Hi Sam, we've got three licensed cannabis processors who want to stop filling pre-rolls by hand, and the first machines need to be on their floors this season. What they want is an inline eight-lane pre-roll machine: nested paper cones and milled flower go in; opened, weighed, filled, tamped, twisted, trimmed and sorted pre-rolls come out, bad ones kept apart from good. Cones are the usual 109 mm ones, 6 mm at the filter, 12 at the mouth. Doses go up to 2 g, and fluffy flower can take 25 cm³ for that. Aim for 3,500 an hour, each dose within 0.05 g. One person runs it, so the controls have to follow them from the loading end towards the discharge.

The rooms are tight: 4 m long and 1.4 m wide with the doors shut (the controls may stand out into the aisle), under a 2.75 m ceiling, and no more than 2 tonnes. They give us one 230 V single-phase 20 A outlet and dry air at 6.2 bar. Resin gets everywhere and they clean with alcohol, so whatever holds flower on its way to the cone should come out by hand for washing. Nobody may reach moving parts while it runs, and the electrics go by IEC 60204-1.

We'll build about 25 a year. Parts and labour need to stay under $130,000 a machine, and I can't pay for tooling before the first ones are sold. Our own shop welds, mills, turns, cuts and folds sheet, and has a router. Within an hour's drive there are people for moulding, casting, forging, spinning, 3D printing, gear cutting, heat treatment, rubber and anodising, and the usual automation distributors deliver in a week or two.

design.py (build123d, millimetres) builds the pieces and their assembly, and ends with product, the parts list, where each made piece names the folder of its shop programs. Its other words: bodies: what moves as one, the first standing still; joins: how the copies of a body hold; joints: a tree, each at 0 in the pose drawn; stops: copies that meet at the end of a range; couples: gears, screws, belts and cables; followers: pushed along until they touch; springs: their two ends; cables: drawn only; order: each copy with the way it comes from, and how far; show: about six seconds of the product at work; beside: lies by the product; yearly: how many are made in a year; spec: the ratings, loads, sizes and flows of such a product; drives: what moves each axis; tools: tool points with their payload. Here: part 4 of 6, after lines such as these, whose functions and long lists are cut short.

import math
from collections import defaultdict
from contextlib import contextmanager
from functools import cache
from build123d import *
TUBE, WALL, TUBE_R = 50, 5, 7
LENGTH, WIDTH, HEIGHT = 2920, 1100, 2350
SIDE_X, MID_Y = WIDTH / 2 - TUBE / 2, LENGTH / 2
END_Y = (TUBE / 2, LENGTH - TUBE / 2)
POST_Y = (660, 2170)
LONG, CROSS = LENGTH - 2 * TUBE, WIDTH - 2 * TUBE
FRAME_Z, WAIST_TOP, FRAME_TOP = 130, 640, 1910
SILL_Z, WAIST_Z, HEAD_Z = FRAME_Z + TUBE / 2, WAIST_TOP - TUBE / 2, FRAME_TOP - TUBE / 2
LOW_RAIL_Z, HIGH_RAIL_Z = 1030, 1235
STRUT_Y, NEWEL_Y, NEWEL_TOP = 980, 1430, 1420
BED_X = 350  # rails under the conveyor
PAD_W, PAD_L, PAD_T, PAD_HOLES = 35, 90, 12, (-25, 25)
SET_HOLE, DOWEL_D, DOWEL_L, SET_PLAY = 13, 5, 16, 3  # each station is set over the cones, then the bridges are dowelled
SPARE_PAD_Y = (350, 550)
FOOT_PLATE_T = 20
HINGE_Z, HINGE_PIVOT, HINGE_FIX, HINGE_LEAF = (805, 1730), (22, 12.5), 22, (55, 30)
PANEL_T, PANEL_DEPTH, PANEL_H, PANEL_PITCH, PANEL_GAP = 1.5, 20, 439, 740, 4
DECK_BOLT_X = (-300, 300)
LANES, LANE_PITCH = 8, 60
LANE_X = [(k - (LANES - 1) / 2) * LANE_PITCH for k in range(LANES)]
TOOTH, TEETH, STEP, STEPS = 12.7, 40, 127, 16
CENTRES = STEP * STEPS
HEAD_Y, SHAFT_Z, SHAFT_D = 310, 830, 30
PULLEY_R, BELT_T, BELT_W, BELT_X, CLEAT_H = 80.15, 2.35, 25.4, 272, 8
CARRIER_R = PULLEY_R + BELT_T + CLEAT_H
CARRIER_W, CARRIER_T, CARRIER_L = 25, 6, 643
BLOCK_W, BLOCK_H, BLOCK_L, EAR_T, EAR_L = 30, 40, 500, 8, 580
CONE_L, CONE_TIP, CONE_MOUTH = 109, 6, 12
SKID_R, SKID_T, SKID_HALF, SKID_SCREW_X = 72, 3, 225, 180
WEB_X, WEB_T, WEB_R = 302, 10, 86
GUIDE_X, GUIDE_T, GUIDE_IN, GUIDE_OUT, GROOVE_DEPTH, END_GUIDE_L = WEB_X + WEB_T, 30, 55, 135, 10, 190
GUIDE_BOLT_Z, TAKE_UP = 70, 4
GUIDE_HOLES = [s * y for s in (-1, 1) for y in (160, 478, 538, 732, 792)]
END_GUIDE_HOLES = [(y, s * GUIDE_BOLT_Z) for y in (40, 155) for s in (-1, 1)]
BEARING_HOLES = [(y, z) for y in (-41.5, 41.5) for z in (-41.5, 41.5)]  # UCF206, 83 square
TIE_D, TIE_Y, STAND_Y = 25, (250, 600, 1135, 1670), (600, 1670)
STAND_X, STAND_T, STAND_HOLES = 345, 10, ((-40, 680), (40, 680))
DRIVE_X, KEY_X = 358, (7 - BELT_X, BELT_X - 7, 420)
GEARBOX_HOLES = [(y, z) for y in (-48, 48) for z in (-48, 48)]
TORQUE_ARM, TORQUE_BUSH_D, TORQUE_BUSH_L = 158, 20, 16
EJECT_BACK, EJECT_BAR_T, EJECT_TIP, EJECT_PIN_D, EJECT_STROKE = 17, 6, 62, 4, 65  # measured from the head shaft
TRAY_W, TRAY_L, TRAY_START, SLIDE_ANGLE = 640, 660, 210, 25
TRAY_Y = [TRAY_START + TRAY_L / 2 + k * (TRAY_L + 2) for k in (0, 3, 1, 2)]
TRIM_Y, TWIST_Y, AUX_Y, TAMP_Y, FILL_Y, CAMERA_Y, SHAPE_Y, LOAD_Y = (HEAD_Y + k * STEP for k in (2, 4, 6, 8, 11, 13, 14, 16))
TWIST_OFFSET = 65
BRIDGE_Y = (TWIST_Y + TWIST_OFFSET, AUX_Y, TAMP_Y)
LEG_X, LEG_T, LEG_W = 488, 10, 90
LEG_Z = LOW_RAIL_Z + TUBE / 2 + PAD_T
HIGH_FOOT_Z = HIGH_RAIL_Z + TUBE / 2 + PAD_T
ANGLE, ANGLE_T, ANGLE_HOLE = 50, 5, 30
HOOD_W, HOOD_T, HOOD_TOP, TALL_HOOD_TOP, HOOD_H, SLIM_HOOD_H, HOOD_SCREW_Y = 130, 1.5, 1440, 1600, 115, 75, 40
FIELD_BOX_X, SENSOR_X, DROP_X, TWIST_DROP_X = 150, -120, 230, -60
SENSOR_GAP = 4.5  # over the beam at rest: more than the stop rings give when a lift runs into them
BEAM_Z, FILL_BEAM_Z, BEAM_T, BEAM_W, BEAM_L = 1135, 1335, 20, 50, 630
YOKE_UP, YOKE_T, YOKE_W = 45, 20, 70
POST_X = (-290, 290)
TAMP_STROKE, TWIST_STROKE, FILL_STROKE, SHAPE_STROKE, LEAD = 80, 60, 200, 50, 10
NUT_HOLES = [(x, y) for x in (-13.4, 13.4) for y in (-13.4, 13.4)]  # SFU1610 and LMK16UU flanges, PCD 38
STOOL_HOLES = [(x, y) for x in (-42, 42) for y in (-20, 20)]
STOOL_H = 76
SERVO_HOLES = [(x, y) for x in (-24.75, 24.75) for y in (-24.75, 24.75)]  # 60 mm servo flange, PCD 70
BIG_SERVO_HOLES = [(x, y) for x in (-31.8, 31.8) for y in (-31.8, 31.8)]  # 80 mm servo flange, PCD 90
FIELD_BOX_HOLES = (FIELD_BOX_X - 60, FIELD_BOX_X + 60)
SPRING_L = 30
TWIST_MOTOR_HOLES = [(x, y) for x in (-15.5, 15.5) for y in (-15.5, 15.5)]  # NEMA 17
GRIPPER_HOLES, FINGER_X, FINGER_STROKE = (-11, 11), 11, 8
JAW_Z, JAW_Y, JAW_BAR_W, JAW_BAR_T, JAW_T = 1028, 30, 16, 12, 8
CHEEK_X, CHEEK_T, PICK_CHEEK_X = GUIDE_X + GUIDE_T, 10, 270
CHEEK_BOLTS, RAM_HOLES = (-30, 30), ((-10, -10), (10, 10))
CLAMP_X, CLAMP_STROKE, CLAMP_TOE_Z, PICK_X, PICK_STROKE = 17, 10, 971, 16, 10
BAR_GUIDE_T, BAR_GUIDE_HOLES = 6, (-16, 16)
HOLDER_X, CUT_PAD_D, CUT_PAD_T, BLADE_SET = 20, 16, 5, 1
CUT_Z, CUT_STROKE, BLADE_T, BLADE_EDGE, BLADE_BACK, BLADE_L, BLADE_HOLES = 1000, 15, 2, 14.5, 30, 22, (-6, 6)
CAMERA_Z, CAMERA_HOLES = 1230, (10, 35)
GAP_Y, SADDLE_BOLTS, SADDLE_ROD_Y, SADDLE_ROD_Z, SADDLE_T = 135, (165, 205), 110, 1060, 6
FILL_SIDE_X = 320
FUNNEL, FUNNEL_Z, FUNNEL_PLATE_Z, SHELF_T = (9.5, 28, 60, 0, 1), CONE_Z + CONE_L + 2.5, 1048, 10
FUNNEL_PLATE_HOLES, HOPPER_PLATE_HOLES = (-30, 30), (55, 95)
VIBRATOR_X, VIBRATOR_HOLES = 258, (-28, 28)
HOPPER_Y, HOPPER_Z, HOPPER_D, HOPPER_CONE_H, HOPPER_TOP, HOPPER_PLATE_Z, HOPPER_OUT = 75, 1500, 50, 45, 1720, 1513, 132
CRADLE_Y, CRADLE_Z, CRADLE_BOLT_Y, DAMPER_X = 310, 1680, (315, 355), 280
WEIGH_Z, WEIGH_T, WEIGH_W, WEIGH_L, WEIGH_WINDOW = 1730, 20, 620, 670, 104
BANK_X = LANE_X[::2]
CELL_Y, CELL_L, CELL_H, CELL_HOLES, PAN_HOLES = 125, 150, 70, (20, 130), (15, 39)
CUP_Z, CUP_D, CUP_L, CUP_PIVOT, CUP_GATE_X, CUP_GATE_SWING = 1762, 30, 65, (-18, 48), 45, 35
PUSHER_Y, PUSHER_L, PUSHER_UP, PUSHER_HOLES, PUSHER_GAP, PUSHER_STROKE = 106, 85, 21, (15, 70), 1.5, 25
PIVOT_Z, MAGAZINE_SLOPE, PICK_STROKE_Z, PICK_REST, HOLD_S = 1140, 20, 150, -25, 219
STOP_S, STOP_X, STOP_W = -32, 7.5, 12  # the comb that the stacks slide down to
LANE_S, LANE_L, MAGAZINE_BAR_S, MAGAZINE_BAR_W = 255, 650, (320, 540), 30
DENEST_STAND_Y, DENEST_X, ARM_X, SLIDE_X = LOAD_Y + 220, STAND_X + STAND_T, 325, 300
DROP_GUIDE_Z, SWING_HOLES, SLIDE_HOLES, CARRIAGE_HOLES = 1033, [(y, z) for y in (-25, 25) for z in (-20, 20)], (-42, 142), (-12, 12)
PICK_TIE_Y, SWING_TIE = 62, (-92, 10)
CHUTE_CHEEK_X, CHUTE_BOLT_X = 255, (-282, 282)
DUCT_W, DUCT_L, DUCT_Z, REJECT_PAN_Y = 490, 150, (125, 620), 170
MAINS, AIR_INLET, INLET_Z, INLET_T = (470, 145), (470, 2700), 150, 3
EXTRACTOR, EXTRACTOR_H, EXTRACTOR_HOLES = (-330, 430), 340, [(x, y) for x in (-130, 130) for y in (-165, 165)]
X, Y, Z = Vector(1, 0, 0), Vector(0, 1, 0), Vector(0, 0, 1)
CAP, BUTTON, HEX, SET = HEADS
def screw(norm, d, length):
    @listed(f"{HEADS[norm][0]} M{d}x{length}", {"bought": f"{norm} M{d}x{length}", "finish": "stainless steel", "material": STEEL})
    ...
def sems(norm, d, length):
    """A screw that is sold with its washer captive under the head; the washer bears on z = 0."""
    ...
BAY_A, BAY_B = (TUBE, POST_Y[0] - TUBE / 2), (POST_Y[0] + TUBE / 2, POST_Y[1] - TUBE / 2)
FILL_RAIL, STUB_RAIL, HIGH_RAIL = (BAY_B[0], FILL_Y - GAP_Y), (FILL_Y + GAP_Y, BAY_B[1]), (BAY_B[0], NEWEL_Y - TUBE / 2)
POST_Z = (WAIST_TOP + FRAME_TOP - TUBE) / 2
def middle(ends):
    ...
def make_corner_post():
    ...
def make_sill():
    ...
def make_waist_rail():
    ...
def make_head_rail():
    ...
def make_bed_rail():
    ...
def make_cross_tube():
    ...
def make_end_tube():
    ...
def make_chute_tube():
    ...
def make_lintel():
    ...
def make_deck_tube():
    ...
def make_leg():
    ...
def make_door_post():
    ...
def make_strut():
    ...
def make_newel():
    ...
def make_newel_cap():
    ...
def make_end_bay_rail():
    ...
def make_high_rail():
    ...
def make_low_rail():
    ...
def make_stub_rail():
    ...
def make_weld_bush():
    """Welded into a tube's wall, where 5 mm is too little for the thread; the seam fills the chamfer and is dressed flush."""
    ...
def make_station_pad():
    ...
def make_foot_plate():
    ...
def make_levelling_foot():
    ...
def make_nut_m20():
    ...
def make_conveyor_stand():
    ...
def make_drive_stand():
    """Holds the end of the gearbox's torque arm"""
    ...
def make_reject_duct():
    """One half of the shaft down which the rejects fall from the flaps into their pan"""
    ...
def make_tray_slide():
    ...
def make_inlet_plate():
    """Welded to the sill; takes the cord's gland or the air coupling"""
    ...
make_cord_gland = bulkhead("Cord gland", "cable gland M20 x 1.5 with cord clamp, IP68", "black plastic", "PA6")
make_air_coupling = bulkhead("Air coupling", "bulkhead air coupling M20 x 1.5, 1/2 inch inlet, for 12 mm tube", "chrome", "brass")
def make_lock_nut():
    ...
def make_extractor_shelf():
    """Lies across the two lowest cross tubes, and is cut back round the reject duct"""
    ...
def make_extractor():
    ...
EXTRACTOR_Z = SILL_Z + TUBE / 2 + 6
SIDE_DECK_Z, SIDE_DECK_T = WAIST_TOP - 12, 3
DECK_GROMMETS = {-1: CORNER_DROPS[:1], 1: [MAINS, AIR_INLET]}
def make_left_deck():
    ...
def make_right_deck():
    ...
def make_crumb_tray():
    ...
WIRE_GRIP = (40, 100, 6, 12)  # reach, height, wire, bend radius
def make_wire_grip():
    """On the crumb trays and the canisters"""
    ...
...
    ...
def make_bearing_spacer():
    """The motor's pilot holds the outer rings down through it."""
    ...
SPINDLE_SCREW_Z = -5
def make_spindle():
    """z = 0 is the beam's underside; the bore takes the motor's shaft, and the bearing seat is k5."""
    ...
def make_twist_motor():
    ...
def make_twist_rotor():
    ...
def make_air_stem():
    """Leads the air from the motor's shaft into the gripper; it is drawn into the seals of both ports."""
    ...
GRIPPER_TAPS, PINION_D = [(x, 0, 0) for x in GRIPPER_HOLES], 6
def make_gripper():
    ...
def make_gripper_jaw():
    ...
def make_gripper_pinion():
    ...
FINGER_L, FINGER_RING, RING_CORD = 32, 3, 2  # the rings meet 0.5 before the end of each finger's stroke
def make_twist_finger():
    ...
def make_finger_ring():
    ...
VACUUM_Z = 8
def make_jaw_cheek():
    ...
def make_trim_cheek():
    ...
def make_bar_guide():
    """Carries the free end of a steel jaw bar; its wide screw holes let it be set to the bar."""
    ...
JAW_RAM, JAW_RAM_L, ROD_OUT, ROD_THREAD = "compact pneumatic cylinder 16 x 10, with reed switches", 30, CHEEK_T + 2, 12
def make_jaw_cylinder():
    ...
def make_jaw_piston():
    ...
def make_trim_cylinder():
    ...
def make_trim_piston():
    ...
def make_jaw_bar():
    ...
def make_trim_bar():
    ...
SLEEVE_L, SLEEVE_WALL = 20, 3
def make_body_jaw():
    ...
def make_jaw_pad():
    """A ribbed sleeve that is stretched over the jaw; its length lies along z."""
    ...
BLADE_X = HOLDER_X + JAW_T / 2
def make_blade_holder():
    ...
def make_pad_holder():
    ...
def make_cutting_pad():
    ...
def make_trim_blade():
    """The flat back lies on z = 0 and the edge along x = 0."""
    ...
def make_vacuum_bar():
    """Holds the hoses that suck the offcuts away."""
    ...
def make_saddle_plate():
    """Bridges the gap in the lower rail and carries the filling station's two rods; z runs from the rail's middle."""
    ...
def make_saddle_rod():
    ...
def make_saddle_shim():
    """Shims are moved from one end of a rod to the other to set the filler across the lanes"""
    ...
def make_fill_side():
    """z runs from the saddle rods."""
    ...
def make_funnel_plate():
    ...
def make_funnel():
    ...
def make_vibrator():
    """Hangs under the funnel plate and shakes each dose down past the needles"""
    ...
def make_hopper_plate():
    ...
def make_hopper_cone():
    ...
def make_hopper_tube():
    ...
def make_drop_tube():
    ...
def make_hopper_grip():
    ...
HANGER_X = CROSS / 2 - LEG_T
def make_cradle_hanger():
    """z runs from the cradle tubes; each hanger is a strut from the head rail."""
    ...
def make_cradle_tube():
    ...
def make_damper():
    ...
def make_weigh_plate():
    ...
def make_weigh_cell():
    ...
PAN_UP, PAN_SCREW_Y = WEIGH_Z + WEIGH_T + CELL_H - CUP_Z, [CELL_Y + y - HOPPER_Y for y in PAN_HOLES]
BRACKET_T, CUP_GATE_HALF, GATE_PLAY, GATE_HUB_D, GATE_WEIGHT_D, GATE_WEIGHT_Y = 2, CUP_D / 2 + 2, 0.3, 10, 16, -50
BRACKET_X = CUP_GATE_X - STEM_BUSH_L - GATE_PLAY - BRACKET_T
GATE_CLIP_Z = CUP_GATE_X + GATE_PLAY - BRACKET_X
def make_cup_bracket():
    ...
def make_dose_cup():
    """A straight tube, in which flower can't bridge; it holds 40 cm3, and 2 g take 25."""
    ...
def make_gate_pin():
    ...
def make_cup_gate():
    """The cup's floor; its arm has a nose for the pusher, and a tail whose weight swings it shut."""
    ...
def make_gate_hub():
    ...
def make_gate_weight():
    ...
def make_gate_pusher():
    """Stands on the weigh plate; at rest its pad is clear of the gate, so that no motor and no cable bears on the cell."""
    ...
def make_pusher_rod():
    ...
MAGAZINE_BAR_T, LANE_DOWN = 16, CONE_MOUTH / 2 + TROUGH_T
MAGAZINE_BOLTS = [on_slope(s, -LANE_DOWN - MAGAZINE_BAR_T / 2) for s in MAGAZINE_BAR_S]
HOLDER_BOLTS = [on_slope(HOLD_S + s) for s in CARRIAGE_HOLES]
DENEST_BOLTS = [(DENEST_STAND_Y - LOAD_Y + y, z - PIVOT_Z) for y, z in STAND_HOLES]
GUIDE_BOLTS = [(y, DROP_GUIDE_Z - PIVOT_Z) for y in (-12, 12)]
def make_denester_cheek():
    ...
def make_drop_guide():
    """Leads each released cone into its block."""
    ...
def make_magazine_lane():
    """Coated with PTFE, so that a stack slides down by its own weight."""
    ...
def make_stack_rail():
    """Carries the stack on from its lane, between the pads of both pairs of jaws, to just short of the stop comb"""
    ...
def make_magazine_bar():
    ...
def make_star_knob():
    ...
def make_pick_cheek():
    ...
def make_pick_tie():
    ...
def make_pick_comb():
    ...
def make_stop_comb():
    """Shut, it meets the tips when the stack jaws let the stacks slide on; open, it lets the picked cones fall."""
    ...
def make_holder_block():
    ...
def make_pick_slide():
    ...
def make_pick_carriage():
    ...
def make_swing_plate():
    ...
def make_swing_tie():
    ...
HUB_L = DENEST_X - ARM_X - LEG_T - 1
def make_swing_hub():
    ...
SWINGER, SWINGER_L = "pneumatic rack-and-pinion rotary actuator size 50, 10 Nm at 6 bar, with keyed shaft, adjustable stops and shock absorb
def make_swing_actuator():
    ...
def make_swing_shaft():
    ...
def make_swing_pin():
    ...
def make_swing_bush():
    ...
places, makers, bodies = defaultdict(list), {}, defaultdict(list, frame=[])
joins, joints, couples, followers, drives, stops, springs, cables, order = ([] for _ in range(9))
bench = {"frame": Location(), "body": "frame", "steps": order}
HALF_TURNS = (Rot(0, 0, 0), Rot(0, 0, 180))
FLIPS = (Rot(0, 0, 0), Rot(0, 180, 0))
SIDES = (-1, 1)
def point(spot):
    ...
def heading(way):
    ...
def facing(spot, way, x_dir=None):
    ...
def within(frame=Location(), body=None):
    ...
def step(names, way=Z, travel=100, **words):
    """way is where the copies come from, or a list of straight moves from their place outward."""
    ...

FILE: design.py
@contextmanager
def group(name, way=Z, travel=100, body=None):
    """What is fitted inside is built aside, and then put in as one."""
    name, steps = f"{name} {len(groups := bench.setdefault('groups', [])) + 1}", []
    groups.append(name)
    with within(body=body):
        bench["steps"] = steps
        yield
    bench["steps"].append({"group": name, "steps": steps})
    first = all("group" in s for s in bench["steps"])
    step(["@" + name], way, travel)
    if first:
        bench["steps"][-1] = {"put": ["@" + name]}


def place(make, spots, body=None):
    names = []
    for spot in spots:
        places[make.piece].append(bench["frame"] * (spot if isinstance(spot, Location) else Pos(spot)))
        names.append(f"{make.piece}-{len(places[make.piece])}")
    makers[make.piece] = make
    bodies[body or bench["body"]] += names
    return names


def fit(make, spots, way=Z, travel=100, body=None, **words):
    names = place(make, spots, body)
    step(names, way, travel, **words)
    return names


def fit_one(make, spot=(0, 0, 0), way=Z, travel=100, body=None):
    return fit(make, [spot], way, travel, body)[0]


def fit_unit(parts, way=Z, travel=100):
    """The parts of one bought unit: (piece, place) or (piece, place, body)."""
    names = [place(make, [spot], *body)[0] for make, spot, *body in parts]
    step(names, way, travel)
    return names


def screws(norm, d, length, spots, way, body=None):
    """Heads face this way."""
    return fit(screw(norm, d, length), [facing(spot, way) for spot in spots], way, length + 2, body)


def washered_screws(norm, d, length, spots, way, body=None):
    """Where a head bears on plastic or over a wide hole."""
    return fit(sems(norm, d, length), [facing(spot, way) for spot in spots], way, length + 2, body)


def join(kind, these, those):
    these, those = ([n] if isinstance(n, str) else n for n in (these, those))
    pairs = zip(these, those) if len(these) == len(those) else ((a, b) for a in these for b in those)
    joins.extend([a, b, kind] for a, b in pairs)


def weld_on(make, host, spots, way, body=None):
    """Bushes and studs that face this way."""
    join("weld", fit(make, [facing(spot, way) for spot in spots], way, 20, body), host)


def weld_touching(names):
    """Welds every two of these copies that butt against each other."""
    boxes = {}
    for name in names:
        piece, _, number = name.rpartition("-")
        own = makers[piece]().bounding_box()
        ends = [(places[piece][int(number) - 1] * Pos(corner)).position for corner in (own.min, own.max)]
        boxes[name] = [sorted(pair) for pair in zip(*ends)]
    for k, a in enumerate(names):
        for b in names[:k]:
            shared = sorted(min(p[1], q[1]) - max(p[0], q[0]) for p, q in zip(boxes[a], boxes[b]))
            if shared[0] > -0.01 and shared[1] > 1:
                join("weld", a, b)


def joint(name, kind, at, axis, travel=None, on=None, **words):
    """The joint moves the body of the same name."""
    joints.append({"name": name, "type": kind, "on": on or bench["body"], "moves": name, "at": point(at), "axis": heading(axis), **({"range": list(travel)} if travel else {}), **words})


def drive(name, by, rated, peak, speed, **words):
    drives.append({"joint": name, "by": list(by), "rated": rated, "peak": peak, "speed": speed, **words})


def fit_frame():
    tubes, leads = [], []

    def weld(make, spots, way=Z, travel=100):
        tubes.extend(names := fit(make, spots, way, travel))
        return names

    def both_sides(make, y, z, turns=FLIPS):
        return {side: weld(make, [Pos(0, y, z) * turn * Pos(SIDE_X, 0, 0)], X * side) for side, turn in zip((1, -1), turns)}

    def both_ends(z):
        return [Pos(0, MID_Y, z) * turn * Pos(0, END_Y[0] - MID_Y, 0) for turn in HALF_TURNS]

    weld(make_end_tube, both_ends(SILL_Z)[:1])
    corners = [Pos(0, MID_Y, middle((FRAME_Z, FRAME_TOP))) * turn * Pos(s * SIDE_X, END_Y[0] - MID_Y, 0) for turn in HALF_TURNS for s in SIDES]
    weld(make_corner_post, corners[:2], -Y)
    both_sides(make_sill, MID_Y, SILL_Z, HALF_TURNS)
    weld(make_corner_post, corners[2:], Y)
    weld(make_end_tube, both_ends(SILL_Z)[1:], Y)
    leg_y = (POST_Y[0], MID_Y, POST_Y[1])
    weld(make_cross_tube, [(0, y, SILL_Z) for y in leg_y])
    weld(make_extractor_shelf, [(EXTRACTOR[0], 0, SILL_Z + TUBE / 2)])
    weld(make_inlet_plate, [(x, y, INLET_Z) for x, y in (MAINS, AIR_INLET)])
    weld(make_leg, [(s * SIDE_X, y, middle((SILL_Z, WAIST_Z))) for s in SIDES for y in leg_y])
    weld(make_cross_tube, [(0, y, WAIST_Z - TUBE) for y in leg_y])
    both_sides(make_waist_rail, MID_Y, WAIST_Z)
    chute_tube = weld(make_chute_tube, [(0, END_Y[0], WAIST_Z)], -Y)
    weld_on(make_weld_bush, chute_tube, [(x, END_Y[0], WAIST_TOP) for x in CHUTE_BOLT_X], Z)
    front, back = (fit_one(make_reject_duct, Pos(0, TUBE + DUCT_L / 2, DUCT_Z[0]) * turn * Pos(0, -DUCT_L / 2, 0), Z, 550) for turn in HALF_TURNS)
    join("weld", front, [tubes[0], *chute_tube, back])
    weld(make_end_tube, both_ends(WAIST_Z)[1:], Y)
    weld(make_bed_rail, [(s * BED_X, MID_Y, WAIST_Z) for s in SIDES])
    slides = fit(make_tray_slide, [Pos(0, MID_Y, WAIST_Z - TUBE / 2) * turn * Pos(TUBE / 2 - BED_X, 0, 0) for turn in HALF_TURNS])
    join("weld", slides, tubes[-2:])
    for side, make in zip(SIDES, (make_left_deck, make_right_deck)):
        leads.append((make_grommet, weld(make, [(0, 0, SIDE_DECK_Z)]), [(x, y, SIDE_DECK_Z + SIDE_DECK_T) for x, y in DECK_GROMMETS[side]], Z))
    weld(make_conveyor_stand, [(x, y, WAIST_TOP) for x in (STAND_X, -STAND_X - STAND_T) for y in (*(HEAD_Y + y for y in STAND_Y), DENEST_STAND_Y)])
    weld(make_drive_stand, [(STAND_X, HEAD_Y, WAIST_TOP)])
    for y in POST_Y:
        for side, post in both_sides(make_door_post, y, POST_Z, HALF_TURNS).items():
            leads.append((make_small_grommet, post, [facing((side * CROSS / 2, y + s * HINGE_PIVOT[1], HINGE_Z[1]), X * -side) for s in SIDES], X * -side))
    both_sides(make_strut, STRUT_Y, middle((WAIST_TOP, LOW_RAIL_Z - TUBE / 2)))
    for s, make, ends in ((-1, make_low_rail, FILL_RAIL), (1, make_stub_rail, STUB_RAIL)):
        for side, rail in both_sides(make, middle(ends), LOW_RAIL_Z).items():
            weld_on(make_weld_bush, rail, [(side * WIDTH / 2, FILL_Y + s * y, LOW_RAIL_Z) for y in SADDLE_BOLTS], X * side)
    both_sides(make_end_bay_rail, middle(BAY_A), LOW_RAIL_Z)
    weld(make_cross_tube, [(0, END_Y[0], LOW_RAIL_Z)], -Y)
    both_sides(make_newel, NEWEL_Y, middle((LOW_RAIL_Z + TUBE / 2, NEWEL_TOP)))
    weld(make_newel_cap, [(s * SIDE_X, NEWEL_Y, NEWEL_TOP) for s in SIDES])
    weld(make_station_pad, [(s * SIDE_X, y, LEG_Z - PAD_T) for s in SIDES for y in (*SPARE_PAD_Y, *BRIDGE_Y, SHAPE_Y)])
    both_sides(make_high_rail, middle(HIGH_RAIL), HIGH_RAIL_Z)
    both_sides(make_end_bay_rail, middle(BAY_A), HIGH_RAIL_Z)
    weld(make_station_pad, [(s * SIDE_X, y, HIGH_FOOT_Z - PAD_T) for s in SIDES for y in (*SPARE_PAD_Y, *BRIDGE_Y)])
    for side, rail in both_sides(make_head_rail, MID_Y, HEAD_Z).items():
        weld_on(make_weld_bush, rail, [(side * CROSS / 2, FILL_Y + s * y, HEAD_Z) for s in SIDES for y in CRADLE_BOLT_Y], X * -side)
    weld_on(make_earth_stud, weld(make_lintel, both_ends(HEAD_Z))[0], [FRAME_EARTH], Y)
    for y in POST_Y:
        weld_on(make_weld_bush, weld(make_deck_tube, [(0, y, HEAD_Z)]), [(x, y, FRAME_TOP) for x in DECK_BOLT_X], Z)
    feet = [(s * SIDE_X, y) for s in SIDES for y in (END_Y[0], MID_Y, END_Y[1])]
    weld(make_foot_plate, [(x, y, FRAME_Z - FOOT_PLATE_T) for x, y in feet], -Z, 50)
    weld_touching(tubes)
    for x, y in feet:
        with group("foot", -Z, 50):
            fit_one(make_levelling_foot, (x, y, 0))
            fit_one(make_nut_m20, (x, y, FRAME_Z - FOOT_PLATE_T - 18), Z, 70)
    for make, host, spots, way in leads:
        join("press", fit(make, spots, way, 20), host)
    for make, (x, y) in ((make_cord_gland, MAINS), (make_air_coupling, AIR_INLET)):
        fit_one(make, (x, y, INLET_Z), -Z, 50)
        fit_one(make_lock_nut, (x, y, INLET_Z + INLET_T), Z, 50)
    fit_one(make_extractor, (*EXTRACTOR, EXTRACTOR_Z), -X, 450)
    screws(HEX, 6, 10, [(EXTRACTOR[0] + x, EXTRACTOR[1] + y, EXTRACTOR_Z + 4) for x, y in EXTRACTOR_HOLES], Z)
    return slides


def fit_trays(slides):
    """They go in and out by the middle doors: the end trays slide there, and the inner ones are lifted first."""
    for y in TRAY_Y:
        moves = [Y * (MID_Y - y), Z * TUBE][:: 1 if abs(MID_Y - y) > TRAY_L else -1]
        with within(Pos(0, y, WAIST_Z - TUBE / 2 + 3)), group("crumb tray", [*moves, X * 900]):
            tray = fit_one(make_crumb_tray)
            join("weld", fit(make_wire_grip, [facing((s * (TRAY_W / 2 - PANEL_T), -WIRE_GRIP[1] / 2, 17), Y, Z * -s) for s in SIDES], Z, 30), tray)
        join("rests", tray, slides)


def fit_carriers(spots, way):
    """Carriers on the cleats at these places; all of them face this way."""
    fit(make_carrier_bar, [spot * Pos(0, 0, CARRIER_R) for spot in spots], way, 20)
    fit(make_cone_block, [spot * Pos(0, 0, CARRIER_R + CARRIER_T) for spot in spots], way, 20)
    fit(make_thumb_screw, [spot * Pos(s * BELT_X, 0, CARRIER_R + CARRIER_T + EAR_T) for spot in spots for s in SIDES], way, 25)


def fit_shaft(make, keys):
    fit_one(make)
    fit(make_key, [(x, 0, KEY_SEAT) for x in keys[:2]], Z, 20)
    pulleys = []
    for turn in HALF_TURNS:
        with within(turn):
            pulleys += fit(make_pulley, [(BELT_X, 0, 0)], X, 230)
            screws(SET, 6, 10, [(BELT_X + PULLEY_SCREW[0], 0, KEY_SEAT + KEY_H + 10)], Z)
    return pulleys


def fit_ejector():
    with group("ejector", -Z, 150):
        tie = fit_one(make_conveyor_tie, (0, TIE_Y[0], 0))
        join("weld", fit_one(make_ejector_arm, way=-Z), tie)
        ram = fit_unit([(make_ejector_cylinder, (0, 0, 0)), (make_ejector_piston, (0, 0, 0), "ejector")], -Z, 50)
        screws(CAP, 5, 30, [(0, y, EJECT_RAM_Z - EJECT_RAM_T / 2) for y in EJECT_RAM_HOLES], -Z)
        with group("ejector bar", -Y, 50, "ejector"):
            bar = fit_one(make_ejector_bar)
            join("weld", fit(make_ejector_pin, [facing((x, -EJECT_BACK, 0), -Y) for x in LANE_X], -Y, 20), bar)
        screws(BUTTON, 5, 12, [(x, y - EJECT_BAR_T, z) for x, y, z in EJECT_TAPS], -Y, "ejector")
    joint("ejector", "slide", (0, -EJECT_BACK, EJECT_RAM_Z), -Y, (0, EJECT_STROKE))
    drive("ejector", ram, 200, 240, 150)


def fit_conveyor():
    over, wheels, shafts, runs = Rot(180, 0, 0), {}, {}, {}
    ends = (("conveyor", Location()), ("tail shaft", Pos(0, CENTRES, 0) * over))
    strands = (("top run", Pos(0, CENTRES, 0)), ("return run", over))
    with within(Pos(0, HEAD_Y, SHAFT_Z)):
        with group("conveyor", [Z * 220, Y * 3000]):
            def web(side):
                with within(FLIPS[side < 0]), group("web", X, 200):
                    plate = fit_one(make_conveyor_web, (WEB_X, 0, 0))
                    join("weld", fit_one(make_tension_block, (GUIDE_X, CENTRES - TENSION_Y, 0), X), plate)

            web(-1)
            fit(make_conveyor_tie, [(0, y, 0) for y in TIE_Y[1:]], X)
            fit_one(make_nut_plate, (-WEB_X, CENTRES, 0), X)
            for (body, frame), make in zip(ends, (make_head_shaft, make_tail_shaft)):
                with within(Pos(frame.position)), group("shaft", X, 100, body):
                    wheels[body], shafts[body] = fit_shaft(make, KEY_X), f"{make.piece}-1"
            fit_ejector()
            fit_one(make_nut_plate, (WEB_X - WEB_T, CENTRES, 0), X)
            for body, frame in ends:
                fit(make_belt_wrap, [frame * Pos(s * BELT_X, 0, 0) for s in (1, -1)], body=body, in_place="threaded")
            for body, frame in strands:
                runs[body] = fit(make_belt_run, [frame * Pos(s * BELT_X, 0, 0) for s in (1, -1)], body=body, in_place="threaded")
            web(1)
            fit(make_anvil, [(0, y, ANVIL_TOP) for y in ANVIL_Y], X, 2 * GUIDE_X + 10)
            fit_one(make_skid_plate, (0, 0, ANVIL_TOP))
            screws(BUTTON, 5, 12, [(s * SKID_SCREW_X, y, SKID_R) for s in SIDES for y in ANVIL_Y], Z)
            for flip in FLIPS:
                with within(flip):
                    screws(HEX, 10, 25, [(GUIDE_X, y, 0) for y in TIE_Y if y not in STAND_Y], X)
                    for (body, frame), length in zip(ends, (25, 35)):
                        y = frame.position.Y
                        spot = facing((GUIDE_X, y, 0), X, Y)
                        _, insert = fit_unit([(make_bearing_housing, spot), (make_bearing_insert, spot, body)], X, 170)
                        join("clamp", insert, shafts[body])
                        washered_screws(HEX, 10, length, [(GUIDE_X + 13, y + u, v) for u, v in BEARING_HOLES], X)
                    with within(facing((GUIDE_X + TENSION_T / 2, CENTRES - TENSION_Y - TENSION_L / 2, 0), -Y, Z)), group("take-up screw", Z, 62):
                        fit_one(screw(HEX, 10, 60), (0, 0, 16))
                        fit_one(make_take_up_nut, (0, 0, 0), -Z, 50)
            fit_one(make_key, (KEY_X[2], 0, KEY_SEAT), Z, 20, "conveyor")
            for body, frame in strands:
                with within(frame, body):
                    fit_carriers([Pos(0, -k * STEP, 0) for k in range(STEPS)], Z)
            for body, frame in ends:
                for angle in (0, 90):
                    with within(frame * Rot(angle, 0, 0), body):
                        fit_carriers([Location()], Z)
            taken = [y - HEAD_Y - CENTRES / 2 + b for y in (TRIM_Y, TWIST_Y) for b in CHEEK_BOLTS]
            for quarter, length in zip((*FLIPS, over, HALF_TURNS[1]), (40, 40, 50, 50)):
                with within(Pos(0, CENTRES / 2, 0) * quarter):
                    fit_one(make_track, (GUIDE_X, 0, 0), X, 50)
                    spots = [(CHEEK_X, y, GUIDE_BOLT_Z) for y in GUIDE_HOLES if abs(y) not in (538, 732)]
                    washered_screws(CAP, 8, 40, [s for s in spots if not (point(s)[2] > SHAFT_Z and round(point(s)[1] - HEAD_Y - CENTRES / 2) in taken)], X)
                    fit_one(make_end_track, (GUIDE_X, -CENTRES / 2, 0), X, 170)
                    washered_screws(CAP, 8, length, [(CHEEK_X, y - CENTRES / 2, z) for y, z in END_GUIDE_HOLES], X)
        for flip in FLIPS:
            with within(flip):
                for y in STAND_Y:
                    fit_one(make_stand_spacer, facing((GUIDE_X, y, 0), X), [Y * 100, X * 100])
                screws(HEX, 10, 70, [(STAND_X + STAND_T, y, 0) for y in STAND_Y], X)
        fit_one(make_home_sensor, facing((GUIDE_X + GROOVE_DEPTH + 0.5, CENTRES / 2, CARRIER_R + CARRIER_T / 2), X), X, 60)
        fit_one(make_sensor_nut, facing((CHEEK_X, CENTRES / 2, CARRIER_R + CARRIER_T / 2), X), X, 45)
    return wheels, runs


def fit_conveyor_drive(wheels, runs):
    with within(Pos(0, HEAD_Y, SHAFT_Z)):
        face = DRIVE_X + STAND_T
        motor_at = (face + GEARBOX_L / 2, GEARBOX_NECK, GEARBOX_UP)
        motor = facing(motor_at, Y, Z)
        with group("gearbox", X, 250):
            _, output, worm = fit_unit([(make_gearbox, (face, 0, 0)), (make_gearbox_output, (face, 0, 0), "conveyor"), (make_gearbox_input, motor, "conveyor rotor")])
            arm = fit_one(make_torque_arm, (DRIVE_X, 0, 0), -X, 30)
            screws(CAP, 8, 20, [(face + 12, y, z) for y, z in GEARBOX_HOLES], X)
            join("press", fit_one(make_torque_bush, facing((STAND_X + STAND_T, 0, -TORQUE_ARM), X), X, 30), arm)
        screws(HEX, 10, 25, [(STAND_X + STAND_T + TORQUE_BUSH_L, 0, -TORQUE_ARM)], X)
        screws(SET, 6, 8, [(face + OUTPUT_SCREW[0], OUTPUT_SCREW[1], 0)], Y, "conveyor")
        servo = fit_unit([(make_conveyor_servo, motor), (make_conveyor_rotor, motor, "conveyor rotor")], Y, 50)
        join("clamp", servo[1], worm)
        with within(motor):
            screws(CAP, 6, 20, [(x, y, 8) for x, y in BIG_SERVO_HOLES], Z)
        # The head shaft turns on without end, a quarter turn a step; then each carrier stands where the one before it stood, so the ranges are one step
        joint("conveyor", "hinge", (0, 0, 0), X, (0, 90))
        joint("conveyor rotor", "hinge", motor_at, Y)
        joint("tail shaft", "hinge", (0, CENTRES, 0), X)
        joint("top run", "slide", (0, CENTRES / 2, CARRIER_R), -Y, (0, STEP))
        joint("return run", "slide", (0, CENTRES / 2, -CARRIER_R), Y, (0, STEP))
        drive("conveyor", servo, 90, 150, 360)
        couples.append({"follows": "conveyor rotor", "drive": "conveyor", "ratio": 50, "between": [worm, output], "unit": True})
        for body in runs:
            couples.append({"follows": body, "drive": "conveyor", "ratio": STEP / 90, "between": [runs[body][0], wheels["conveyor"][0]]})
        couples.append({"follows": "tail shaft", "drive": "return run", "ratio": 90 / STEP, "between": [wheels["tail shaft"][0], runs["return run"][0]]})


# Cylinder, piston, screw holes, screw, its length, height of its seat, and the force in N at 5 and 6 bar
JAW_DRIVE = (make_jaw_cylinder, make_jaw_piston, RAM_HOLES, 4, 40, JAW_RAM_L, 100, 120)
TRIM_DRIVE = (make_trim_cylinder, make_trim_piston, RAM_32_HOLES, 5, 60, ISO_BODY + CUT_STROKE - ISO_SINK, 400, 480)


def fit_ram(body, ram, face, stroke, shut=0):
    cylinder, piston, pattern, d, length, seat, rated, peak = ram
    unit = fit_unit([(cylinder, facing(face, X, Y)), (piston, Pos(-shut, 0, 0) * facing(face, X, Y), body)], X, 40)
    screws(CAP, d, length, [Vector(face) + Vector(seat, y, z) for y, z in pattern], X)
    joint(body, "slide", face, -X, (-shut, 0) if shut else (0, stroke))  # jaws that stand shut on the stacks could go 3 further without them
    drive(body, unit, rated, peak, 100)


def fit_jaws(name, cheek, cheek_x, bar, ram, stroke, shut=0, between=None):
    """Two jaw bars between two cheeks; each bar has a cylinder of its own."""
    sides = list(zip(HALF_TURNS, (f"{name} a", f"{name} b")))
    fit_one(cheek, (cheek_x, 0, 0))
    for k, (turn, body) in reversed(list(enumerate(sides))):
        with within(turn), group("jaw bar", X if k else Y, 100, body), within(Pos(-shut, 0, 0)):
            bar(k)
    if between:
        between()
    fit_one(cheek, HALF_TURNS[1] * Pos(cheek_x, 0, 0), -X, 50)
    for turn, body in sides:
        with within(turn):
            fit_ram(body, ram, (cheek_x + CHEEK_T, JAW_Y, 0), stroke, shut)


def fit_pads(holders, x, z):
    join("press", fit(make_jaw_pad, [facing((lane + x + JAW_T / 2, -SLEEVE_L / 2, z), Y, X) for lane in LANE_X], -Y, 25), holders)


def fit_conveyor_jaws():
    def body_jaws(_):
        bar = fit_one(make_jaw_bar, (0, JAW_Y, 0))
        jaws = fit(make_body_jaw, [(x + CLAMP_X, 0, 0) for x in LANE_X], -Z, 30)
        join("weld", jaws, bar)
        fit_pads(jaws, CLAMP_X, CLAMP_TOE_Z + JAW_BAR_T / 2 - JAW_Z)

    def blades(pads):
        bar, z = fit_one(make_trim_bar, (0, JAW_Y, 0)), CUT_Z - JAW_Z
        join("weld", fit(make_pad_holder if pads else make_blade_holder, [(x + HOLDER_X, 0, 0) for x in LANE_X], -Z, 30), bar)
        if pads:
            fit(make_cutting_pad, [facing((x + HOLDER_X, 0, z), -X) for x in LANE_X], -X, 12)
        else:
            fit(make_trim_blade, [Pos(x + BLADE_EDGE, 0, z) * Rot(180, 0, 0) for x in LANE_X], -Z, 20)
            screws(BUTTON, 3, 8, [(x + BLADE_X, y, z - BLADE_T) for x in LANE_X for y in BLADE_HOLES], -Z)

    for y, name, cheek, bar, ram, stroke in ((TWIST_Y, "body jaws", make_jaw_cheek, body_jaws, JAW_DRIVE, CLAMP_STROKE), (TRIM_Y, "trimmer", make_trim_cheek, blades, TRIM_DRIVE, CUT_STROKE)):
        with within(Pos(0, y, JAW_Z)):
            with group(name, [Z * 500, Y * (200 if bar is body_jaws else -200), Z * 500]):
                fit_jaws(name, cheek, CHEEK_X, bar, ram, stroke)
                for turn in HALF_TURNS:
                    with within(turn * Pos(CHEEK_X + CHEEK_T, -JAW_Y, 0)):
                        fit_one(make_bar_guide, (0, 0, 0), X, 30)
                        screws(CAP, 5, 16, [(BAR_GUIDE_T, v, 0) for v in BAR_GUIDE_HOLES], X)
                if bar is blades:
                    fit_one(make_vacuum_bar, (0, 0, VACUUM_Z), Z, 50)
                    for side in SIDES:
                        screws(CAP, 6, 25, [(side * (CHEEK_X + CHEEK_T), 0, VACUUM_Z)], X * side)
            for side in SIDES:
                screws(CAP, 8, 50, [(side * (CHEEK_X + CHEEK_T), b, SHAFT_Z + GUIDE_BOLT_Z - JAW_Z) for b in CHEEK_BOLTS], X * side)


def fit_lift(name, yoke_copy, z, stroke, make_post, make_beam, tools, screw_set=None, make_bush=make_linear_bush, bush_l=BUSH_L):
    """A beam that rests at height z runs down two posts; a servo and ball screw move it, or else a cylinder."""
    top = z + YOKE_UP + YOKE_T
    posts = fit(make_post, [(x, 0, top) for x in POST_X], -Z, 40)
    join("press", posts, yoke_copy)
    fit(make_end_washer, [(x, 0, top) for x in POST_X], Z, 20)
    screws(CAP, 8, 16, [(x, 0, top + END_WASHER_T) for x in POST_X], Z)
    rings = fit(make_stop_ring, [(x, 0, z + BUSH_TOP) for x in POST_X], -Z, stroke + bush_l + 35)
    join("press", rings, posts)
    fit_one(make_field_box, Pos(FIELD_BOX_X, 0, top) * HALF_TURNS[1], Z, 50)
    fit_one(make_home_sensor, (SENSOR_X, 0, z + BEAM_T + SENSOR_GAP), Z, 60)
    fit_one(make_sensor_nut, (SENSOR_X, 0, top), Z, 20)
    screws(CAP, 5, 16, [(x, 0, top + 6) for x in FIELD_BOX_HOLES], Z)
    if screw_set:
        fit_unit([(make_motor_stool, (0, 0, top)), (make_stool_bearing, (0, 0, top), f"{name} screw")], Z, 50)
        screws(CAP, 6, 25, [(x, y, top + 12) for x, y in STOOL_HOLES], Z)
    with group(f"{name} beam", -Z, stroke + bush_l + 75, name), within(Pos(0, 0, z)):
        beam_copy = fit_one(make_beam)
        bushes = fit(make_bush, [(x, 0, 0) for x in POST_X], Z, bush_l + 5)
        screws(CAP, 4, 10, [(x + u, v, BEAM_T + 2) for x in POST_X for u, v in NUT_HOLES], Z)
        if screw_set:
            spindle, nut = fit_unit([(screw_set[0], (0, 0, top - z), f"{name} screw"), (screw_set[1], (0, 0, BEAM_T))], Z, stroke + 70)
            screws(CAP, 5, 20, [(x, y, BEAM_T + 10) for x, y in NUT_HOLES], Z)
        tools(beam_copy)
    buffers = fit(make_end_buffer, [(x, 0, z - stroke + BUSH_TOP - bush_l) for x in POST_X], -Z, 20)
    joint(name, "slide", (0, 0, z), -Z, (0, stroke))
    stops.extend([{"joint": name, "at": 0, "between": [bushes[0], rings[0]]}, {"joint": name, "at": stroke, "between": [bushes[0], buffers[0]]}])
    if screw_set:
        coupling = fit_one(make_coupling, (0, 0, top + 31), Z, 60, f"{name} screw")
        servo = fit_unit([(make_lift_servo, (0, 0, top + STOOL_H)), (make_lift_rotor, (0, 0, top + STOOL_H), f"{name} screw")], Z, 50)
        screws(CAP, 5, 16, [(x, y, top + STOOL_H + 8) for x, y in SERVO_HOLES], Z)
        join("clamp", coupling, [spindle, servo[1]])
        joint(f"{name} screw", "hinge", (0, 0, top), Z)
        couples.append({"follows": f"{name} screw", "drive": name, "ratio": 360 / LEAD, "between": [spindle, nut], "unit": True})
        drive(name, servo, 700, 2000, 500, brake=True)
    else:
        ram = fit_unit([(make_shaper_cylinder, (0, 0, top)), (make_shaper_piston, (0, 0, top), name)], Z, 80)
        screws(CAP, 5, 100, [(x, y, top + ISO_BODY + stroke - ISO_SINK) for x, y in RAM_32_HOLES], Z)
        drive(name, ram, 380, 480, 200)

def fit_tamp_rods(beam_copy, needles=False):
    lift = bench["body"]
    join("press", fit(make_stem_bush, [(x, 0, (BEAM_T - STEM_BUSH_L) / 2) for x in LANE_X], Z, 25), beam_copy)
    for lane, x in enumerate(LANE_X, 1):
        body = f"{lift} rod {lane}"
        with within(Pos(x, 0, 0)):
            with group("sprung rod", -Z, 70, body):
                rod_copy = fit_one(make_needle_holder if needles else make_tamp_rod)
                if needles:
                    fit_one(make_needle, way=-Z, travel=25)
                    screws(SET, 3, 3, [(0, -NEEDLE_D / 2 - 3, NEEDLE_SCREW_Z)], -Y)
                fit_one(make_spring_clip, Pos(0, 0, CLIP_Z[0]) * Rot(0, 0, 90), -Y, 20)
                spring = fit_one(make_tamp_spring, (0, 0, -SPRING_L), Z, 70)
            clip = fit_one(make_stem_clip, Pos(0, 0, CLIP_Z[1]) * Rot(0, 0, 90), -Y, 20, body)
            joint(body, "slide", (0, 0, 0), Z, (0, TAMP_GIVE))
            stops.extend([{"joint": body, "at": 0, "between": [clip, beam_copy]}, {"joint": body, "at": TAMP_GIVE, "between": [rod_copy, beam_copy]}])
            springs.append({"copy": spring, "from": [body, point((0, 0, -SPRING_L))], "to": [lift, point((0, 0, 0))]})


def fit_needles(beam_copy):
    fit_tamp_rods(beam_copy, needles=True)


def fit_shaper_tips(_):
    fit(make_air_elbow, [(x, 0, BEAM_T) for x in LANE_X], Z, 20)
    fit(make_shaper_stem, [(x, 0, 0) for x in LANE_X], -Z, 20)
    fit(make_shaper_tip, [(x, 0, TAMP_TIP + NOZZLE_L) for x in LANE_X], -Z, 20)


def fit_spindle_bearing(z, body):
    _, inner = fit_unit([(make_spindle_outer_ring, (0, 0, z)), (make_spindle_inner_ring, (0, 0, z), body)], Z, 30)
    return inner


def fit_twist_heads(_):
    """Each inner ring is pressed with a sleeve on its own face; the motor comes last, and centres itself in the spindle."""
    for lane, x in enumerate(LANE_X, 1):
        body = f"twist {lane}"
        with within(Pos(x, -TWIST_OFFSET, 0)):
            lower = fit_spindle_bearing(SPINDLE_SEAT, body)
            with group("twist head", -Z, 40, body):
                spindle = fit_one(make_spindle)
                fingers = [(f"finger {lane}{letter}", s * FINGER_X) for letter, s in zip("ab", SIDES)]
                case, pinion, *jaws = fit_unit([(make_gripper, (0, 0, SPINDLE_FLANGE)), (make_gripper_pinion, (0, 0, SPINDLE_FLANGE), f"pinion {lane}"), *[(make_gripper_jaw, Pos(u, 0, SPINDLE_FLANGE) * HALF_TURNS[u < 0], finger) for finger, u in fingers]], -Z, 20)
                screws(CAP, 3, 8, [(u, 0, SPINDLE_FLANGE + 4) for u in GRIPPER_HOLES], Z)
                stem = fit_one(make_air_stem, (0, 0, SPINDLE_FLANGE), Z, 45)
                root = SPINDLE_FLANGE - GRIPPER_H - 3
                for (finger, u), jaw in zip(fingers, jaws):
                    fit_one(make_twist_finger, (u, 0, root), -Z, 20, finger)
                    fit_one(make_finger_ring, (u, 0, root - FINGER_L + FINGER_RING), -Z, 10, finger)
                    joint(finger, "slide", (u, 0, root), X * (-u / FINGER_X), (0, FINGER_STROKE))
                drive(fingers[0][0], (case, jaws[0]), 8, 10, 60)
                joint(f"pinion {lane}", "hinge", (0, 0, root), Z)
                couples.append({"follows": f"pinion {lane}", "drive": fingers[0][0], "ratio": 360 / (math.pi * PINION_D), "between": [pinion, jaws[0]], "unit": True})
                couples.append({"follows": fingers[1][0], "drive": f"pinion {lane}", "ratio": math.pi * PINION_D / 360, "between": [jaws[1], pinion], "unit": True})
            upper = fit_spindle_bearing(SPINDLE_SEAT + 5, body)
            fit_one(make_bearing_spacer, (0, 0, SPINDLE_SEAT + 10), Z, 20)
            motor = fit_unit([(make_twist_motor, (0, 0, BEAM_T)), (make_twist_rotor, (0, 0, BEAM_T), body)], Z, 50)
            screws(CAP, 3, 25, [(u, v, 0) for u, v in TWIST_MOTOR_HOLES], -Z)
            screws(SET, 3, 3, [(0, -7, SPINDLE_SCREW_Z)], -Y, body)
            join("press", [lower, upper], spindle)
            join("press", stem, [case, motor[1]])
            joint(body, "hinge", (0, 0, 0), Z)
            drive(body, motor, 0.25, 0.4, 3600)


def fit_bridge(y, name, feet, make_leg_plate, make_yoke_bar, make_cover, top, way, *lift, extras=None):
    with within(Pos(0, y, 0)):
        angles = {}
        for side, turn in zip((1, -1), HALF_TURNS):
            with within(turn):
                for z in feet:
                    angles[side, z] = fit_one(make_foot_angle, (LEG_X + LEG_T, 0, z), X)
                    fit(make_bridge_bolt, [(SIDE_X, v, z + ANGLE_T) for v in PAD_HOLES], Z, 18)
        with group(name, way, 1000):
            yoke_copy = fit_one(make_yoke_bar, (0, 0, BEAM_Z + YOKE_UP))
            legs = fit(make_leg_plate, [(LEG_X, 0, LEG_Z)], X) + fit(make_leg_plate, [(-LEG_X - LEG_T, 0, LEG_Z)], -X)
            join("weld", legs, yoke_copy)
            if extras:
                extras(legs)
            fit_lift(name, yoke_copy, BEAM_Z, *lift)
            cover = fit_one(make_cover, (0, 0, top), Z, 150)
            screws(BUTTON, 5, 10, [(s * (LEG_X + LEG_T / 2), t * HOOD_SCREW_Y, top) for s in SIDES for t in SIDES], Z)
            join("press", fit(make_grommet, [(x, 0, top) for x in (DROP_X, TWIST_DROP_X)[: 1 + (make_cover is make_slim_hood)]], Z, 20), cover)
        for side in SIDES:
            fit(make_bridge_bolt, [facing((side * (LEG_X + LEG_T + ANGLE_T), v, z + ANGLE_HOLE), X * side) for v in PAD_HOLES for z in feet], X * side, 18)
            join("press", fit(make_dowel, [(side * SIDE_X, 0, z + ANGLE_T - DOWEL_L) for z in feet], [Z * 20, X * side * 100]), [angles[side, z] for z in feet])


def fit_bridges():
    def cameras(legs):
        y = CAMERA_Y - SHAPE_Y
        join("weld", legs, fit_one(make_camera_bar, (0, y + 15, CAMERA_Z), -Y))
        fit(make_camera, [(x, y, CAMERA_Z) for x in LANE_X], -Y, 50)
        screws(CAP, 3, 14, [(x, y + 25, CAMERA_Z + z) for x in LANE_X for z in CAMERA_HOLES], Y)

    feet, tamp = (LEG_Z, HIGH_FOOT_Z), (TAMP_STROKE, make_tamp_post, make_tamp_beam, fit_tamp_rods, (make_tamp_ball_screw, make_tamp_ball_nut))
    fit_bridge(BRIDGE_Y[0], "twister lift", feet, make_bridge_leg, make_yoke, make_slim_hood, HOOD_TOP, Z, TWIST_STROKE, make_twist_post, make_twist_beam, fit_twist_heads, (make_twist_ball_screw, make_twist_ball_nut), make_long_bush, LONG_BUSH_L)
    fit_bridge(AUX_Y, "auxiliary compactor", feet, make_bridge_leg, make_yoke, make_hood, HOOD_TOP, Z, *tamp)
    fit_bridge(TAMP_Y, "tamper", feet, make_bridge_leg, make_yoke, make_hood, HOOD_TOP, Z, *tamp)
    fit_bridge(SHAPE_Y, "shaper", feet[:1], make_tall_leg, make_shaper_yoke, make_hood, TALL_HOOD_TOP, [Z * 200, Y * -40, Z * 750], SHAPE_STROKE, make_shaper_post, make_shaper_beam, fit_shaper_tips, extras=cameras)


def fit_filler():
    with within(Pos(0, FILL_Y, 0)):
        with group("filler", [Z * 60, X * -1300]):
            yoke_copy = fit_one(make_fill_yoke, (0, 0, FILL_BEAM_Z + YOKE_UP))
            sides = fit(make_fill_side, [(FILL_SIDE_X, 0, SADDLE_ROD_Z)], X) + fit(make_fill_side, [(-FILL_SIDE_X - LEG_T, 0, SADDLE_ROD_Z)], -X)
            join("weld", sides, yoke_copy)
            for bar in fit(make_saddle_rod, [(0, s * SADDLE_ROD_Y, SADDLE_ROD_Z) for s in SIDES], X, 900):
                join("weld", bar, sides)
            fit_lift("fill compactor", yoke_copy, FILL_BEAM_Z, FILL_STROKE, make_fill_post, make_tamp_beam, fit_needles, (make_fill_ball_screw, make_fill_ball_nut))
            with group("funnels", -Z, 80):
                plate = fit_one(make_funnel_plate, (0, 0, FUNNEL_PLATE_Z))
                fit_one(make_vibrator, (VIBRATOR_X, 0, FUNNEL_PLATE_Z), -Z, 30)
                screws(CAP, 5, 16, [(VIBRATOR_X, y, FUNNEL_PLATE_Z - 8) for y in VIBRATOR_HOLES], -Z)
                join("rests", fit(make_funnel, [(x, 0, FUNNEL_Z) for x in LANE_X], Z, 60), plate)
            for side in SIDES:
                screws(CAP, 5, 20, [(side * (FILL_SIDE_X + LEG_T), y, FUNNEL_PLATE_Z + SHELF_T / 2) for y in FUNNEL_PLATE_HOLES], X * side)
        for turn in HALF_TURNS:
            with within(turn):
                fit_one(make_saddle_plate, (WIDTH / 2, 0, LOW_RAIL_Z), X)
                screws(BUTTON, 8, 16, [(WIDTH / 2 + SADDLE_T, s * y, LOW_RAIL_Z) for s in SIDES for y in SADDLE_BOLTS], X)
                fit(make_saddle_shim, [facing((WIDTH / 2, s * SADDLE_ROD_Y, SADDLE_ROD_Z), -X) for s in SIDES], Z, 50)
                screws(BUTTON, 8, 20, [(WIDTH / 2 + SADDLE_T, s * SADDLE_ROD_Y, SADDLE_ROD_Z) for s in SIDES], X)


def fit_hoppers():
    """Each bank of four comes out for washing: away from the row of cones, under the weighing plate, and then through the left door."""
    for turn, left in zip(HALF_TURNS, (-X, X)):
        with within(Pos(0, FILL_Y, 0) * turn):
            with group("hoppers", [Y * HOPPER_OUT, left * 1000]):
                plate = fit_one(make_hopper_plate, (0, 0, HOPPER_PLATE_Z))
                cones = fit(make_hopper_cone, [(x, HOPPER_Y, HOPPER_Z) for x in BANK_X], Z, 50)
                join("weld", cones, plate)
                tubes = fit(make_hopper_tube, [(x, HOPPER_Y, HOPPER_Z + HOPPER_CONE_H) for x in BANK_X], Z, 50)
                join("weld", tubes, cones)
                join("weld", fit(make_drop_tube, [(x, HOPPER_Y, HOPPER_Z) for x in BANK_X], -Z, 50), cones)
                join("weld", fit(make_hopper_grip, [(x, HOPPER_Y + HOPPER_D / 2, HOPPER_Z + 100) for x in BANK_X[::3]], Y, 50), tubes[::3])
            for side in SIDES:
                fit(make_thumb_screw, [facing((side * (FILL_SIDE_X + LEG_T), y, HOPPER_PLATE_Z + SHELF_T / 2), X * side) for y in HOPPER_PLATE_HOLES], X * side, 25)


def fit_bucket(lane):
    """The weigh bucket of one lane, and the pusher that opens its gate."""
    gate, pusher, foot = f"gate {lane}", f"pusher {lane}", Vector(CUP_GATE_X, PUSHER_Y, WEIGH_Z + WEIGH_T)
    unit = fit_unit([(make_gate_pusher, foot), (make_pusher_rod, facing(foot + Z * PUSHER_UP, -Y), pusher)], Z, 50)
    screws(CAP, 4, 30, [(CUP_GATE_X, PUSHER_Y + y, WEIGH_Z) for y in PUSHER_HOLES], -Z)
    joint(pusher, "slide", foot + Z * PUSHER_UP, -Y, (0, PUSHER_STROKE))
    drive(pusher, unit, 20, 30, 80)
    with within(Pos(0, HOPPER_Y, CUP_Z)):
        pivot, hub_x = facing((BRACKET_X, *CUP_PIVOT), X, Y), Pos(0, 0, BRACKET_T + GATE_PLAY)
        with group("weigh bucket", Z, 80):
            bracket = fit_one(make_cup_bracket)
            cup = fit_one(make_dose_cup, way=-Z, travel=20)
            join("weld", bracket, [cup, fit_one(make_gate_pin, pivot, X, 20)])
            with group("gate", X, 70, gate):
                floor, hub = fit_one(make_cup_gate), fit_one(make_gate_hub, pivot * hub_x, -X, 20)
                join("weld", floor, [hub, fit_one(make_gate_weight, facing((CUP_GATE_X - 1, GATE_WEIGHT_Y, CUP_PIVOT[1]), -X), -X, 20)])
                join("press", fit_one(make_stem_bush, pivot * hub_x, X, 25), hub)
            fit_one(make_stem_clip, pivot * Pos(0, 0, GATE_CLIP_Z), -Y, 20)
        fit(make_short_thumb_screw, [(0, y, PAN_UP + BRACKET_T) for y in PAN_SCREW_Y], Z, 15)
        joint(gate, "hinge", pivot.position, -X, (0, CUP_GATE_SWING))
    stops.append({"joint": gate, "at": 0, "between": [floor, cup]})
    followers.append({"joint": gate, "between": [floor, unit[1]], "toward": -1})


def fit_weighers():
    with within(Pos(0, FILL_Y, 0)):
        for turn in HALF_TURNS:
            with within(turn):
                with group("cradle", Z, 400):
                    cross = fit_one(make_cradle_tube, (0, CRADLE_Y, CRADLE_Z))
                    join("weld", fit(make_cradle_hanger, [(HANGER_X, CRADLE_Y, CRADLE_Z)], X) + fit(make_cradle_hanger, [(-CROSS / 2, CRADLE_Y, CRADLE_Z)], -X), cross)
                    weld_on(make_weld_bush, cross, [(s * DAMPER_X, CRADLE_Y, CRADLE_Z + TUBE / 2) for s in SIDES], Z)
                    fit(make_damper, [(s * DAMPER_X, CRADLE_Y, CRADLE_Z + TUBE / 2) for s in SIDES], Z, 20)
                for side in SIDES:
                    screws(HEX, 8, 20, [(side * HANGER_X, y, HEAD_Z) for y in CRADLE_BOLT_Y], X * -side)
        with group("weighing plate", Z, 300):
            fit_one(make_weigh_plate, (0, 0, WEIGH_Z))
            for bank, turn in enumerate(HALF_TURNS):
                with within(turn):
                    fit(make_weigh_cell, [(x, CELL_Y, WEIGH_Z + WEIGH_T) for x in BANK_X], Z, 50)
                    screws(CAP, 5, 30, [(x, CELL_Y + y, WEIGH_Z) for x in BANK_X for y in CELL_HOLES], -Z)
                    for k, x in enumerate(BANK_X):
                        with within(Pos(x, 0, 0)):
                            fit_bucket(LANES - 2 * k if bank else 2 * k + 1)
        screws(CAP, 8, 30, [(s * DAMPER_X, t * CRADLE_Y, WEIGH_Z + WEIGH_T) for s in SIDES for t in SIDES], Z)


def fit_pick_jaws(name, shut=0, stop=None):
    def jaws(_):
        fit_pads(fit_one(make_pick_comb), PICK_X, 0)

    def ties():
        fit(make_pick_tie, [(0, s * PICK_TIE_Y, 0) for s in SIDES], -X, 50)
        if stop:
            fit_one(make_stop_comb, (0, 0, STOP_S), Y, 100, stop)

    fit_jaws(name, make_pick_cheek, PICK_CHEEK_X, jaws, JAW_DRIVE, PICK_STROKE, shut, ties)
    if stop:
        fit_ram(stop, JAW_DRIVE, (PICK_CHEEK_X + CHEEK_T, JAW_Y, STOP_S), PICK_STROKE)
    for side in SIDES:
        screws(CAP, 6, 25, [(side * (PICK_CHEEK_X + CHEEK_T), s * PICK_TIE_Y, 0) for s in SIDES], X * side)


def fit_denester():
    outer = DENEST_X + LEG_T
    with within(Pos(0, LOAD_Y, PIVOT_Z)):
        with group("denester", Y, 1000):
            fit_one(make_denester_cheek, (-outer, 0, 0))
            fit_one(make_drop_guide, (0, 0, DROP_GUIDE_Z - PIVOT_Z), X)
            with group("pick head", X, 100, "denester swing"):
                with within(Pos(0, 0, PICK_REST), "denester"):
                    fit_pick_jaws("pick jaws", stop="tip stop")
                slides = []
                for turn in HALF_TURNS:
                    with within(turn):
                        slides.append(fit_unit([(make_pick_slide, (SLIDE_X, 0, 0)), (make_pick_carriage, (SLIDE_X, 0, PICK_REST), "denester")], X, 50))
                        screws(CAP, 5, 20, [(PICK_CHEEK_X, 0, PICK_REST + s) for s in CARRIAGE_HOLES], -X, "denester")
                for side in SIDES:
                    with group("swing plate", X * side, 50):
                        plate = fit_one(make_swing_plate, (min(side * ARM_X, side * (ARM_X + LEG_T)), 0, 0))
                        join("weld", fit_one(make_swing_hub, facing((side * (ARM_X + LEG_T), 0, 0), X * side, Z * -side), X * side, 30), plate)
                    screws(CAP, 5, 16, [(side * (ARM_X + LEG_T), 0, s) for s in SLIDE_HOLES], X * side)
                fit_one(make_swing_tie, (0, *SWING_TIE), -Y, 50)
                for side in SIDES:
                    screws(CAP, 8, 25, [(side * (ARM_X + LEG_T), *SWING_TIE)], X * side)
                joint("denester", "slide", (SLIDE_X, 0, PICK_REST), Z, (0, PICK_STROKE_Z))
                drive("denester", slides[0], 200, 240, 300)
            with within(Rot(MAGAZINE_SLOPE - 90, 0, 0) * Pos(0, 0, HOLD_S)), group("stack holder", X, 100):
                fit_pick_jaws("stack jaws", PICK_X - SLEEVE_WALL - CONE_MOUTH / 2)
                for turn in HALF_TURNS:
                    with within(turn):
                        fit_one(make_holder_block, (PICK_CHEEK_X + CHEEK_T, 0, 0), X, 50)
                        screws(CAP, 5, 20, [(PICK_CHEEK_X, 0, s) for s in CARRIAGE_HOLES], -X)
            fit_one(make_denester_cheek, (DENEST_X, 0, 0), X)
            for side in SIDES:
                screws(CAP, 5, 20, [(side * outer, y, z) for y, z in HOLDER_BOLTS], X * side)
                screws(CAP, 5, 25, [(side * outer, y, z) for y, z in GUIDE_BOLTS], X * side)
            swinger = fit_unit([(make_swing_actuator, (outer, 0, 0)), (make_swing_shaft, (outer, 0, 0), "denester swing")], X, 50)
            screws(CAP, 6, SWINGER_L + LEG_T, [(outer + SWINGER_L, y, z) for y, z in SWING_HOLES], X)
            join("press", fit_one(make_swing_bush, facing((-outer, 0, 0), -X), -X, 30), "Denester cheek-1")
            fit_one(make_swing_pin, facing((-outer - 1, 0, 0), -X), -X, 50, "denester swing")
            screws(SET, 6, 8, [(s * (ARM_X + LEG_T + HUB_L - 7), y, 0) for s, y in zip(SIDES, (14, 13))], Y, "denester swing")
            joint("denester swing", "hinge", (0, 0, 0), -X, (0, 90 - MAGAZINE_SLOPE))
            drive("denester swing", swinger, 9, 10, 180)
            with within(Rot(MAGAZINE_SLOPE, 0, 0)), group("magazine", [Y * 160, Z * 100]):
                lanes = fit(make_magazine_lane, [(x, LANE_S, -LANE_DOWN) for x in LANE_X])
                bars = fit(make_magazine_bar, [(0, s, -LANE_DOWN - MAGAZINE_BAR_T / 2) for s in MAGAZINE_BAR_S], -Z, 50)
                rails = fit(make_stack_rail, [(x, 0, 0) for x in LANE_X], -Z, 50)
                for these, those in ((lanes, bars), (rails, lanes), (rails, bars[0])):
                    join("weld", these, those)
            for side in SIDES:
                fit(make_star_knob, [facing((side * outer, y, z), X * side) for y, z in MAGAZINE_BOLTS], X * side, 30)
        for side in SIDES:
            washered_screws(HEX, 10, 25, [(side * outer, y, z) for y, z in DENEST_BOLTS], X * side)
    return lanes
